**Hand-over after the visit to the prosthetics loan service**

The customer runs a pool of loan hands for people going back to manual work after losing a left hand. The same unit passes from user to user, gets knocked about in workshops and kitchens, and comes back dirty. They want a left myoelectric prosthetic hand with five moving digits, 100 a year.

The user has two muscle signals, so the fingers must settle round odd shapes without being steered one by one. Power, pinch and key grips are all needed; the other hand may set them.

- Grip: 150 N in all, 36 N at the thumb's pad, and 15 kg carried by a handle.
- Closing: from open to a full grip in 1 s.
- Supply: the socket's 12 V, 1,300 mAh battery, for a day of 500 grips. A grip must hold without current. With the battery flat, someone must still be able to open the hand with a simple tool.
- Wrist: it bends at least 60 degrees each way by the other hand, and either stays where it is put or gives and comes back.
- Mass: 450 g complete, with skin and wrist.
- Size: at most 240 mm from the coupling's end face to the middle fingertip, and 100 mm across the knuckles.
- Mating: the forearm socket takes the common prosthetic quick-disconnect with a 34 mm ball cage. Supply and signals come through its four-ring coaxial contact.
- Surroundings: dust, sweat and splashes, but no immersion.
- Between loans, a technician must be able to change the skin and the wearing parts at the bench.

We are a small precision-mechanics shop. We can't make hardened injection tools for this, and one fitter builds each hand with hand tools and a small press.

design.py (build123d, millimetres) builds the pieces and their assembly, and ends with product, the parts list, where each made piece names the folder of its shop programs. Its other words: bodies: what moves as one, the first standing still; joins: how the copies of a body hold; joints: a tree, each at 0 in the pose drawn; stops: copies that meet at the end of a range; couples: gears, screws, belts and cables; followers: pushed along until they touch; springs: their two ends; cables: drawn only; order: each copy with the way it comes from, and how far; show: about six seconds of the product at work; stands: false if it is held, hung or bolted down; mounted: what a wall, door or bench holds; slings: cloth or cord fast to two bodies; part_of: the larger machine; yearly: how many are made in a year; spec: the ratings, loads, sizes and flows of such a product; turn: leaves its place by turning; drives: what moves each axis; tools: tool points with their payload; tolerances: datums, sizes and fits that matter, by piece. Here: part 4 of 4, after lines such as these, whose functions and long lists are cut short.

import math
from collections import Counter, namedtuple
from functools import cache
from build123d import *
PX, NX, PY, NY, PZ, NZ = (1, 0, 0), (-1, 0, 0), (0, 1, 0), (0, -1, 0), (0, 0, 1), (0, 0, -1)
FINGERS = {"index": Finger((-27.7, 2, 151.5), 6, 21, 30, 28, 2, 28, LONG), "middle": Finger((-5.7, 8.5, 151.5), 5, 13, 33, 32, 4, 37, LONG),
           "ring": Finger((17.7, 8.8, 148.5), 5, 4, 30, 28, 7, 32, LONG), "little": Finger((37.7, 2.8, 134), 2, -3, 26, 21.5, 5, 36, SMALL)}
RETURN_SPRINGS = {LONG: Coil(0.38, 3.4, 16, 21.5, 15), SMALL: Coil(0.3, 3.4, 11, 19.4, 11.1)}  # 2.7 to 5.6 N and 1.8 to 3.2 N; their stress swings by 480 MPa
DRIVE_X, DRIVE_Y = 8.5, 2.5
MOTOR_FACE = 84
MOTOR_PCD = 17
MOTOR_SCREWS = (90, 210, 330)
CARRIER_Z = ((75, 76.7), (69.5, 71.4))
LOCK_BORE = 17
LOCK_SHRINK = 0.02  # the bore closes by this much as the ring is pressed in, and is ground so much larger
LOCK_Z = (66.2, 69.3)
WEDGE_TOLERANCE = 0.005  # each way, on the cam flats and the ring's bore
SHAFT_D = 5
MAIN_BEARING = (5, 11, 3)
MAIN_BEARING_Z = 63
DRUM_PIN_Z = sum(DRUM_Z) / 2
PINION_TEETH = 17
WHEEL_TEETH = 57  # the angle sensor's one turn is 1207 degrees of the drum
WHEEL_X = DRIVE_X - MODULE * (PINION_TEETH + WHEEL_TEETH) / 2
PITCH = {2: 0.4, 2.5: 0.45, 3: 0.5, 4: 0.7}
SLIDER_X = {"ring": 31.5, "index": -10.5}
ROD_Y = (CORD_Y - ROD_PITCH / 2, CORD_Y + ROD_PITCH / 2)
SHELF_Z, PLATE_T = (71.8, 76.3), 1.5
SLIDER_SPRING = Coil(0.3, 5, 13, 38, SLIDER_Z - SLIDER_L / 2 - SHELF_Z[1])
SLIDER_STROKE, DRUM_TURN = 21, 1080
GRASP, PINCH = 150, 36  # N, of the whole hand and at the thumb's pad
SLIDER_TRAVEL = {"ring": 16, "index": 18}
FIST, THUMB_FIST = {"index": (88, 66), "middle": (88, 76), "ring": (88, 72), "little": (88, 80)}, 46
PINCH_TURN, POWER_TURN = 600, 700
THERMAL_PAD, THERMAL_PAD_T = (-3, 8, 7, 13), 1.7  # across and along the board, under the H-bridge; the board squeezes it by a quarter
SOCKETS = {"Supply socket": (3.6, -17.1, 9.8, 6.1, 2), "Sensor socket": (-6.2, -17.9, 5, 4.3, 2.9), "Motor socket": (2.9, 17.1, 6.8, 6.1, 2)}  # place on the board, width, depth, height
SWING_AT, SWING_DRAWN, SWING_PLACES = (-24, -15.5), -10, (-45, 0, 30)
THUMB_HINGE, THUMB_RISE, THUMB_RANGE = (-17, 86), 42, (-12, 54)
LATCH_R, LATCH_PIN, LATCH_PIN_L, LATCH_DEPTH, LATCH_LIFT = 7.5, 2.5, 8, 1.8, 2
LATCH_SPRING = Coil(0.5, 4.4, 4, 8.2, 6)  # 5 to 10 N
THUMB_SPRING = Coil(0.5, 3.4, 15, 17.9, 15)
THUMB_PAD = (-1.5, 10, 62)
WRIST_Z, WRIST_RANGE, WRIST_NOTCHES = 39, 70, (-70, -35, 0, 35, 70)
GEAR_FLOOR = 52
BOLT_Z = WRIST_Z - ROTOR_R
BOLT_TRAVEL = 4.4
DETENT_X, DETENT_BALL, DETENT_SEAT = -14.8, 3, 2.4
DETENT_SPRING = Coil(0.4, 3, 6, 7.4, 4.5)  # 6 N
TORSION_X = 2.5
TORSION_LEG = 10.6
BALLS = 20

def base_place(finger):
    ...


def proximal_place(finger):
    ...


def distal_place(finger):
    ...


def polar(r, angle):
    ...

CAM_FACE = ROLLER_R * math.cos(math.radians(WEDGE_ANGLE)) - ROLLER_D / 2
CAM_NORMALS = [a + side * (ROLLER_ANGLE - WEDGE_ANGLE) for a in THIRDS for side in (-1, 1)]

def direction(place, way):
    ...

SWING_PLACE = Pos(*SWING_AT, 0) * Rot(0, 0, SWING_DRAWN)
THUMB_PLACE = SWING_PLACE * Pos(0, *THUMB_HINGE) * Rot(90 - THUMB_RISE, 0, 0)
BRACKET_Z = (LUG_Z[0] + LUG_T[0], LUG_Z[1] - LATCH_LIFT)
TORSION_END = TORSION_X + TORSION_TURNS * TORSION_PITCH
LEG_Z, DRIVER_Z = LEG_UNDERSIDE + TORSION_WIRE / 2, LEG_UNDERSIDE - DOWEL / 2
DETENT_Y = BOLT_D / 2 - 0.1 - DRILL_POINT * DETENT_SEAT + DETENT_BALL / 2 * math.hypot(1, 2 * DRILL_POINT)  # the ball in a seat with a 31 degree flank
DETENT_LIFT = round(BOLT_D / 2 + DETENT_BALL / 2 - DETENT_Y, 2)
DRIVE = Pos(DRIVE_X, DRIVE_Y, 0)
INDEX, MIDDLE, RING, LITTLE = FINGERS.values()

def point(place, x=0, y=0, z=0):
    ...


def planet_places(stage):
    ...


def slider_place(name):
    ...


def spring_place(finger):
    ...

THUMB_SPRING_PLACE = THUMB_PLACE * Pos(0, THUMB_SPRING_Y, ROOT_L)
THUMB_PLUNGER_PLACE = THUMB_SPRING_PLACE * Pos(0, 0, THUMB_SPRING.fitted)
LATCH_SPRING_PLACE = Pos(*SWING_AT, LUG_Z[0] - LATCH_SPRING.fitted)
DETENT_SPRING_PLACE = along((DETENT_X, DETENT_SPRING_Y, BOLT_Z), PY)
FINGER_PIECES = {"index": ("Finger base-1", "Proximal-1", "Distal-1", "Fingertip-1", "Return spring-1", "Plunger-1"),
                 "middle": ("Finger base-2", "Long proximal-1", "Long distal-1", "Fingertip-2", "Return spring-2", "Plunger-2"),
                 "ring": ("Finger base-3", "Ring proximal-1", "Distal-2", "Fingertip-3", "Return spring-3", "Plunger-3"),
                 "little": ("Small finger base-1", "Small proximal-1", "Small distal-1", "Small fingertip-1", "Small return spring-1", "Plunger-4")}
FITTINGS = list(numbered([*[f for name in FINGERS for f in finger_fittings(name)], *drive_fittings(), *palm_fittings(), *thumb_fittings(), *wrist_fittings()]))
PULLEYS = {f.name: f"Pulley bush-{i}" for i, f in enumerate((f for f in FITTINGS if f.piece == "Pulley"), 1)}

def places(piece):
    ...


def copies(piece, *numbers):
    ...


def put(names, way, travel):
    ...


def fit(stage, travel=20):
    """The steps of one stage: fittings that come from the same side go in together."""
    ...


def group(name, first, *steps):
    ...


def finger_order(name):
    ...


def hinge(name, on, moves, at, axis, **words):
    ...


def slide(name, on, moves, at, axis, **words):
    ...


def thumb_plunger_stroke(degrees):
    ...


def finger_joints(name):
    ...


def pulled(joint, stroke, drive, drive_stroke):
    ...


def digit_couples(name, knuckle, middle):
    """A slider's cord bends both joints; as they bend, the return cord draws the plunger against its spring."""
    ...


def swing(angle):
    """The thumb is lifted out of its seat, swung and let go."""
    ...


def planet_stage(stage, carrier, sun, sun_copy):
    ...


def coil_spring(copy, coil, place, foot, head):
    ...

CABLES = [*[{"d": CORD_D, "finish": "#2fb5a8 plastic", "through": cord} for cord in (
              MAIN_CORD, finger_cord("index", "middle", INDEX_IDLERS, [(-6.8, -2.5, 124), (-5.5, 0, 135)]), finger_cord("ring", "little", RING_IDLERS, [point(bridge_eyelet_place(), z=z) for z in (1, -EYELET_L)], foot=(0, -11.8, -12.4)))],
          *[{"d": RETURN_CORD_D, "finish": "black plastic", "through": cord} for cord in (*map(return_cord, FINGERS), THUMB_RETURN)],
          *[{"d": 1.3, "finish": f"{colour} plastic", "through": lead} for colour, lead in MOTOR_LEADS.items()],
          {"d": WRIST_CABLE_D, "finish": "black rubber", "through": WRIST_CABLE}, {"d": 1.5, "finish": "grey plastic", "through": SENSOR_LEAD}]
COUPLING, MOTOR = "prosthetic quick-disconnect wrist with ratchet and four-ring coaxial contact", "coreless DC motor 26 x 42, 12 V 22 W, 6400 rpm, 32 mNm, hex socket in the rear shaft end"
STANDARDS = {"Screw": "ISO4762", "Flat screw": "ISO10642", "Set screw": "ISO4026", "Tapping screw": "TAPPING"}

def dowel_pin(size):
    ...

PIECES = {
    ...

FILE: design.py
    "Motor stator": {"bought": MOTOR, "material": "steel C45", "finish": "blackened steel", "grams": 111,
                     "threads": [{"male": False, "d": 2, "pitch": PITCH[2], "from": [*polar(MOTOR_PCD / 2, a), MOTOR_FACE], "to": [*polar(MOTOR_PCD / 2, a), MOTOR_FACE + 3.5]} for a in MOTOR_SCREWS]},
    "Motor rotor": {"bought": MOTOR, "material": "stainless steel 420", "finish": "steel", "grams": 3},
    **{f"Main bearing {ring}": {"bought": "ball bearing 618/5, 5 x 11 x 3", "material": "bearing steel 100Cr6", "finish": "steel", "grams": 0.6} for ring in ("outer", "inner")},
    **{f"End bearing {ring}": {"bought": "BEARING 683"} for ring in ("outer", "inner")},
    "Pulley bush": {"bought": "wrapped PTFE-lined plain bush 2 x 3.5 x 3, ISO 3547", "material": "phosphor bronze", "finish": "bronze", "grams": 0.15},
    "Fairlead": {"bought": "polished alumina trumpet eyelet 1.3 x 5 x 4", "material": "glass", "finish": "white plastic", "grams": 0.25},
    "Lock roller": {"bought": "hardened bearing roller 2.5 x 2.8", "material": "bearing steel 100Cr6", "finish": "steel", "grams": 0.1},
    "Magnet": {"bought": "diametrically magnetised disc 4 x 2", "material": "steel C45", "finish": "nickel", "grams": 0.2},
    "Thermal pad": {"bought": f"self-adhesive thermal pad, 3 W/mK, {THERMAL_PAD[1] - THERMAL_PAD[0]} x {THERMAL_PAD[3] - THERMAL_PAD[2]} x {THERMAL_PAD_T}", "material": "silicone", "finish": "grey rubber", "grams": 0.3},
    "Brush capacitor": {"bought": "axial ceramic suppression capacitor 4.7 nF 100 V", "material": "copper", "finish": "#c9a24a plastic", "grams": 0.1},
    "Detent ball": {"bought": f"BALL {DETENT_BALL}"},
    "Supply socket": {"bought": "Pico-Lock socket and plug, 4 ways, 3.5 A", "material": "PA6", "finish": "black plastic", "grams": 0.3},
    "Motor socket": {"bought": "Pico-Lock socket and plug, 2 ways, 3.5 A", "material": "PA6", "finish": "black plastic", "grams": 0.2},
    "Sensor socket": {"bought": "JST SH socket and plug, 3 ways", "material": "PA6", "finish": "white plastic", "grams": 0.1},
    **{f.piece: {"bought": f"{STANDARDS[kind]} {size}"} for f in FITTINGS for kind, _, size in [f.piece.rpartition(" ")] if kind in STANDARDS},  # machine screws go in with threadlocker
    **{f.piece: dowel_pin(size) for f in FITTINGS for kind, _, size in [f.piece.rpartition(" ")] if kind == "Pin"},
}

BRUSH_CAPACITORS = copies("Brush capacitor", 1, 2)
BODIES = {"coupling": ["Ball cage-1", *copies("Coupling ball", *range(1, BALLS + 1))],
          "wrist": ["Cage band-1", "Coupling ring-1", "Coupling body-1", "Coaxial contact-1", "Wrist base-1", *copies("Wrist bush", 1, 2), "Cable bush-1", "Detent spring-1"],
          "bolt": ["Lock bolt-1"], "detent": ["Detent ball-1"],
          "palm": ["Wrist rotor-1", "Wrist hub-1", "Wrist spring-1", "Sensor board-1", "Sensor socket-2", "End bearing outer-1", "Main bearing outer-1", "Reducer housing-1", "Lock ring-1", "Ring gear-1",
                   "Motor flange-1", "Motor stator-1", "Palm frame-1", "Knuckle bridge-1", "Lower plate-1", "Upper plate-1", *copies("Slider spring", 1, 2, 3, 4), "Board carrier-1",
                   "Thermal pad-1", *BRUSH_CAPACITORS, "Control board-1", *[f"{name}-1" for name in SOCKETS], *[pieces[0] for pieces in FINGER_PIECES.values()], "Thumb mount-1", "Palm shell-1", "Back shell-1", "Wrist cover-1"],
          "drum": ["Output shaft-1", "Drum-1", "Encoder pinion-1", "Main bearing inner-1", "End bearing inner-1", "Second carrier-1", "Pilot bush-1", *copies("Lock spring", 1, 2, 3)],
          "first carrier": ["First carrier-1", "Second sun-1"], "motor": ["Motor rotor-1", "First sun-1"], "encoder": ["Encoder wheel-1", "Magnet-1"],
          **{f"planet {i}": [f"Planet-{i}"] for i in range(1, 7)}, **{f"{name} slider": [f"Slider-{i}"] for i, name in enumerate(SLIDER_X, 1)},
          **{f"{name} {link}": list(pieces[part]) for name, pieces in FINGER_PIECES.items() for link, part in (("proximal", slice(1, 2)), ("distal", slice(2, 5)), ("plunger", slice(5, 6)))},
          "thumb bracket": ["Thumb bracket-1", "Thumb bush-1", "Swing pin-1", "Latch spring-1", "Thumb bellows-1"], "thumb": ["Thumb root-1", "Thumb end-1", "Thumb spring-1"], "thumb plunger": ["Plunger-5"]}

product = {
    "name": "Myoelectric prosthetic hand",
    "yearly": 100,
    "pieces": PIECES,
    "bodies": {body: names + [name for f in FITTINGS if f.body == body for name in (f.name, PULLEYS.get(f.name)) if name] for body, names in BODIES.items()},
    "joins": [*[[f.name, f.host, f.join] for f in FITTINGS if f.host], *[[pieces[3], pieces[2], "glue"] for pieces in FINGER_PIECES.values()],
              *[[bush_, "Wrist base-1", "press"] for bush_ in copies("Wrist bush", 1, 2)], ["Ring gear-1", "Reducer housing-1", "press"], ["Lock ring-1", "Reducer housing-1", "press"],
              ["Main bearing outer-1", "Reducer housing-1", "press"], ["End bearing outer-1", "Wrist rotor-1", "press"], ["First sun-1", "Motor rotor-1", "glue"],
              ["Wrist hub-1", "Wrist rotor-1", "press"], ["Thumb bush-1", "Thumb bracket-1", "press"], ["Back shell-1", "Palm shell-1", "snap"],
              *[[bush_, sheave, "press"] for sheave, bush_ in PULLEYS.items()], ["Swing pin-1", "Thumb bracket-1", "press"],
              *[["Wrist cover-1", shell, "snap"] for shell in ("Palm shell-1", "Back shell-1")], ["Thumb bellows-1", "Wrist cover-1", "glue"],  # silicone adhesive
              ["Pilot bush-1", "Second carrier-1", "press"], ["Cable bush-1", "Wrist base-1", "press"], ["Second sun-1", "First carrier-1", "press"], ["Encoder pinion-1", "Output shaft-1", "press"], ["Magnet-1", "Encoder wheel-1", "press"],
              *[[f"{name}-1", "Control board-1", "solder"] for name in SOCKETS], ["Sensor socket-2", "Sensor board-1", "solder"],
              *[[capacitor, "Motor stator-1", "solder"] for capacitor in BRUSH_CAPACITORS],
              ["Thermal pad-1", "Palm frame-1", "glue"]],  # by its own pressure-sensitive face
    "joints": [hinge("wrist turn", "coupling", "wrist", (0, 0, 0), PZ, holds_by=["Ball cage-1", "Coupling ring-1"]),
               slide("bolt", "wrist", "bolt", (0, 0, BOLT_Z), NX, range=[0, BOLT_TRAVEL], holds_by=["Detent ball-1", "Lock bolt-1"]),
               slide("detent", "wrist", "detent", (DETENT_X, DETENT_Y, BOLT_Z), PY, range=[0, DETENT_LIFT]),
               hinge("wrist flex", "wrist", "palm", (0, 0, WRIST_Z), PX, range=[-WRIST_RANGE, WRIST_RANGE], after={"bolt": BOLT_TRAVEL}, holds_by=["Lock bolt-1", "Wrist rotor-1"]),
               # Only the key grip takes the drum's whole range; in the thumb's other two places it meets the index finger sooner, and the motor stalls there
               hinge("drum", "palm", "drum", point(DRIVE, z=DRUM_PIN_Z), NZ, range=[0, DRUM_TURN]),
               hinge("first carrier", "palm", "first carrier", point(DRIVE, z=CARRIER_Z[0][0]), NZ), hinge("motor", "palm", "motor", point(DRIVE, z=MOTOR_FACE), NZ),
               *[hinge(f"planet {3 * stage + i}", carrier, f"planet {3 * stage + i}", point(place), NZ) for stage, carrier in enumerate(("first carrier", "drum")) for i, place in enumerate(planet_places(stage), 1)],
               hinge("encoder", "palm", "encoder", (WHEEL_X, DRIVE_Y, GEAR_FLOOR), NZ),
               *[slide(f"{name} slider", "palm", f"{name} slider", point(slider_place(name)), NZ, range=[0, SLIDER_STROKE]) for name in SLIDER_X],
               *[joint for name in FINGERS for joint in finger_joints(name)],
               {**hinge("thumb swing", "palm", "thumb bracket", (*SWING_AT, BRACKET_Z[0]), PZ, range={"slide": [0, LATCH_LIFT], "turn": [SWING_PLACES[0], SWING_PLACES[-1]]},
                        after={"thumb swing.slide": LATCH_LIFT}, holds_by=[f"Pin {LATCH_PIN}x{LATCH_PIN_L}-1", "Thumb mount-1"]), "type": "turn-slide"},
               hinge("thumb", "thumb bracket", "thumb", point(THUMB_PLACE), direction(SWING_PLACE, NX), range=list(THUMB_RANGE)),
               slide("thumb plunger", "thumb", "thumb plunger", point(THUMB_PLUNGER_PLACE), direction(THUMB_PLACE, NZ), range=[thumb_plunger_stroke(a) for a in THUMB_RANGE])],
    "stops": [{"joint": f"{name} {joint}", "at": 0, "between": list(pieces[i:i + 2])} for name, pieces in FINGER_PIECES.items() for i, joint in enumerate(("knuckle", "middle"))],
    "couples": [*planet_stage(1, "drum", "first carrier", "Second sun-1"), *planet_stage(0, "first carrier", "motor", "First sun-1"),
                {"follows": "encoder", "drive": "drum", "ratio": -PINION_TEETH / WHEEL_TEETH, "between": ["Encoder wheel-1", "Encoder pinion-1"]},
                *[pulled(f"{name} slider", travel, "drum", DRUM_TURN) for name, travel in SLIDER_TRAVEL.items()], pulled("thumb", THUMB_FIST, "drum", DRUM_TURN),
                pulled("thumb plunger", thumb_plunger_stroke(THUMB_FIST), "thumb", THUMB_FIST),
                *[couple for name, angles in FIST.items() for couple in digit_couples(name, *angles)]],
    "followers": [{"joint": "detent", "between": ["Detent ball-1", "Lock bolt-1"], "toward": -1}],
    "springs": [*[coil_spring(FINGER_PIECES[name][4], RETURN_SPRINGS[finger.build], spring_place(finger), f"{name} distal", f"{name} plunger") for name, finger in FINGERS.items()],
                coil_spring("Thumb spring-1", THUMB_SPRING, THUMB_SPRING_PLACE, "thumb", "thumb plunger"),
                *[coil_spring(f"Slider spring-{2 * i + j}", SLIDER_SPRING, Pos(x, y, SHELF_Z[1]), "palm", f"{name} slider") for i, (name, x) in enumerate(SLIDER_X.items()) for j, y in enumerate(ROD_Y, 1)],
                coil_spring("Detent spring-1", DETENT_SPRING, DETENT_SPRING_PLACE, "detent", "wrist"), coil_spring("Latch spring-1", LATCH_SPRING, LATCH_SPRING_PLACE, "thumb bracket", "palm"),
                {"copy": "Wrist spring-1", "from": ["wrist", [TORSION_X, -TORSION_LEG, LEG_Z]], "to": ["palm", [TORSION_END, TORSION_LEG, LEG_Z]]}],
    "slings": [["Thumb bellows-1", "palm", "thumb"], ["Wrist cover-1", "palm", "wrist"]],
    # The brake is the roller lock, which holds against the load only; without power it is freed by a hex key in the motor's shaft
    "drives": [{"joint": "drum", "by": ["Motor stator-1", "Motor rotor-1"], "rated": 0.52, "peak": 0.85, "speed": 1300, "brake": True}],
    "tools": [{"on": "Long proximal-1", "at": list(point(proximal_place(MIDDLE), 0, -10, MIDDLE.proximal - 3)), "payload_kg": 15}],  # a handle lies in the crook of the fingers
    "cables": CABLES,
    # Each pulley plate is screwed on and reamed with the piece that it lies on; its own holes are then opened to a slip fit, and the two stay a pair
    "tolerances": {"together": [["Upper plate", "Knuckle bridge"], ["Lower plate", "Palm frame"]],
                   "Output shaft": {"datums": [[0, SHAFT_D / 2 + 0.3, MAIN_BEARING_Z + MAIN_BEARING[2]], [0, SHAFT_D / 2, MAIN_BEARING_Z + 1]],
                                    "features": [{"at": [*polar(CAM_FACE, a), sum(LOCK_Z) / 2], "place": WEDGE_TOLERANCE, "ra": 0.4} for a in CAM_NORMALS]},
                   "Lock ring": {"features": [{"at": [0, 0, sum(LOCK_Z) / 2], "d": LOCK_BORE + LOCK_SHRINK, "size": [-WEDGE_TOLERANCE, WEDGE_TOLERANCE], "ra": 0.4}]}},
    # The wrist cable is plugged into the board after the axle is in and before the back shell goes on. In service the silicone is unbuttoned and peeled off in one
    "order": [*[group(sheave, sheave, put(bush_, direction(place, PZ), 10)) for (sheave, bush_), place in zip(PULLEYS.items(), places("Pulley"))],
              group("motor", ["Motor stator-1", "Motor rotor-1"], put(BRUSH_CAPACITORS, NY, 10), put("Motor flange-1", NZ, 12), *fit("motor"), put("First sun-1", NZ, 10)),
              group("first carrier", "First carrier-1", *fit("first carrier"), put("Second sun-1", NZ, 10)), group("second carrier", "Second carrier-1", put("Pilot bush-1", PZ, 10), *fit("second carrier")),
              group("drive", "Reducer housing-1", put(["Main bearing outer-1", "Main bearing inner-1"], PZ, 25), put("Lock ring-1", PZ, 25), put("Output shaft-1", PZ, 40),
                    put("Drum-1", NZ, 20), *fit("drum"), put("Encoder pinion-1", NZ, 10), *fit("rollers"), put(copies("Lock spring", 1, 2, 3), PZ, 20), put("@second carrier", PZ, 20),
                    put("Ring gear-1", PZ, 15), put(copies("Planet", 4, 5, 6), PZ, 15), put("@first carrier", PZ, 20), put(copies("Planet", 1, 2, 3), PZ, 10),
                    put("@motor", PZ, 10), *fit("flange")),
              *[group(f"{name} slider", f"Slider-{i}", *fit(f"{name} slider pulleys"), *fit(f"{name} slider pins")) for i, name in enumerate(SLIDER_X, 1)],
              *[step for name in FINGERS for step in finger_order(name)],
              group("bridge", "Knuckle bridge-1", *fit("bridge guides", 10), *[put(f"@{name}", direction(base_place(finger), PZ), 20) for name, finger in FINGERS.items()], *fit("fingers"),
                    *fit("idler pins"), *fit("idlers"), put("Upper plate-1", NY, 10), *fit("upper plate")),
              group("board", "Control board-1", put([f"{name}-1" for name in SOCKETS], PY, 10)),
              group("thumb root", "Thumb root-1", *fit("thumb dowel")),
              group("thumb", "Thumb end-1", put("Plunger-5", direction(THUMB_PLACE, NZ), 20), put("Thumb spring-1", direction(THUMB_PLACE, NZ), 20),
                    put("@thumb root", direction(THUMB_PLACE, NZ), 10), *fit("thumb end", 30), *fit("thumb anchor")),
              group("mount", "Thumb mount-1", *fit("mount pulley"), *fit("mount pin"), *fit("swing stop")),
              group("swing pin", "Swing pin-1", put("Latch spring-1", PZ, 20)),
              group("bracket", "Thumb bracket-1", put("Thumb bush-1", direction(SWING_PLACE, NX), 15), *fit("bracket")),
              group("sensor", "Sensor board-1", put("Sensor socket-2", NZ, 10)), group("encoder", "Encoder wheel-1", put("Magnet-1", PZ, 10)),
              group("rotor", "Wrist rotor-1", put(["End bearing outer-1", "End bearing inner-1"], PZ, 10), put("@encoder", PZ, 10), put("@sensor", NZ, 25), *fit("sensor"),
                    put("Wrist spring-1", NZ, 30), put("Wrist hub-1", PX, 35), *fit("drivers")),
              group("coupling", ["Coupling body-1", "Coupling ring-1", "Cage band-1", "Coaxial contact-1", *BODIES["coupling"]]),
              group("wrist", "Wrist base-1", {"put": ["Wrist bush-1"], "path": [[8, 0, 0], [0, 0, 20]]}, {"put": ["Wrist bush-2"], "path": [[-8, 0, 0], [0, 0, 20]]},
                    put("Cable bush-1", PZ, 30), put("Lock bolt-1", NX, 50), *fit("bolt pin"), put("Detent ball-1", PY, 20), put("Detent spring-1", PY, 20), *fit("detent"),
                    put("@coupling", NZ, 10), *fit("coupling", 30)),
              {"put": ["Palm frame-1"]}, *fit("frame eyelet"), put("@drive", PZ, 90), *fit("drive"), *fit("rods", 60), put(copies("Slider spring", 1, 2, 3, 4), PZ, 60), put("@ring slider", PZ, 40), put("@index slider", PZ, 40),
              *fit("lower pins"), *fit("corner pulley"), *fit("cross pulleys"), put("Lower plate-1", NY, 10), *fit("lower plate"), put("@bridge", PZ, 30), *fit("bridge"),
              put("Board carrier-1", PY, 15), put("Thermal pad-1", PY, 15), put("@board", PY, 15), *fit("board"), *fit("mount dowel"), put("@mount", NY, 40), *fit("mount", 30),
              {"put": ["@bracket"], "path": [[0, 0, LATCH_LIFT - 0.1], [0, -30, 0]]}, put("@swing pin", NZ, 20), *fit("pivots"),
              put("@thumb", direction(THUMB_PLACE, PZ), 25), *fit("thumb hinge"), *fit("rotor dowels"), put("@rotor", NZ, 15), *fit("rotor"),
              *[put(FINGER_PIECES[name][3], direction(distal_place(finger), PZ), 15) for name, finger in FINGERS.items()],
              {"put": ["Palm shell-1"], "path": [[0, -24, 0], [60, 0, 0]]}, *fit("shell"), put("@wrist", NZ, 30), *fit("axle"), put("Back shell-1", PY, 30), *fit("back shell"),
              put("Wrist cover-1", NZ, 130), put("Thumb bellows-1", direction(THUMB_PLACE, PZ), 60)],
    "show": [{"move": {"drum": POWER_TURN}, "seconds": 0.6}, {"move": {"drum": 0}, "seconds": 0.5}, *swing(SWING_PLACES[-1]), {"move": {"drum": PINCH_TURN}, "seconds": 0.5}, {"move": {"drum": 0}, "seconds": 0.4},
             *swing(SWING_PLACES[0]), {"move": {"drum": DRUM_TURN, "bolt": BOLT_TRAVEL}, "seconds": 0.9}, {"move": {"wrist flex": WRIST_NOTCHES[3]}, "seconds": 0.4}, {"move": {"bolt": 0}, "seconds": 0.15},
             {"move": {"wrist turn": 45}, "seconds": 0.4}, {"move": {"bolt": BOLT_TRAVEL}, "seconds": 0.15}, {"move": {"wrist flex": WRIST_NOTCHES[1], "wrist turn": -45}, "seconds": 0.7},
             {"move": {"drum": 0, "wrist flex": 0, "wrist turn": 0}, "seconds": 0.9}, {"move": {"bolt": 0}, "seconds": 0.15}, *swing(0)],
    "stands": False, "mounted": ["Ball cage-1"], "part_of": "forearm socket with battery and electrodes",
    "spec": {"grams": 450, "volts": 12,
             "loads": [{"on": "Thumb end-1", "newtons": PINCH, "way": list(direction(THUMB_PLACE, NY)), "at": list(point(THUMB_PLACE, *THUMB_PAD))},
                       *[{"on": FINGER_PIECES[name][1], "newtons": GRASP / len(FINGERS), "way": list(direction(proximal_place(finger), PY)), "at": list(point(proximal_place(finger), 0, -10 * finger.build.k, finger.proximal / 2))}
                         for name, finger in FINGERS.items()]]},
}
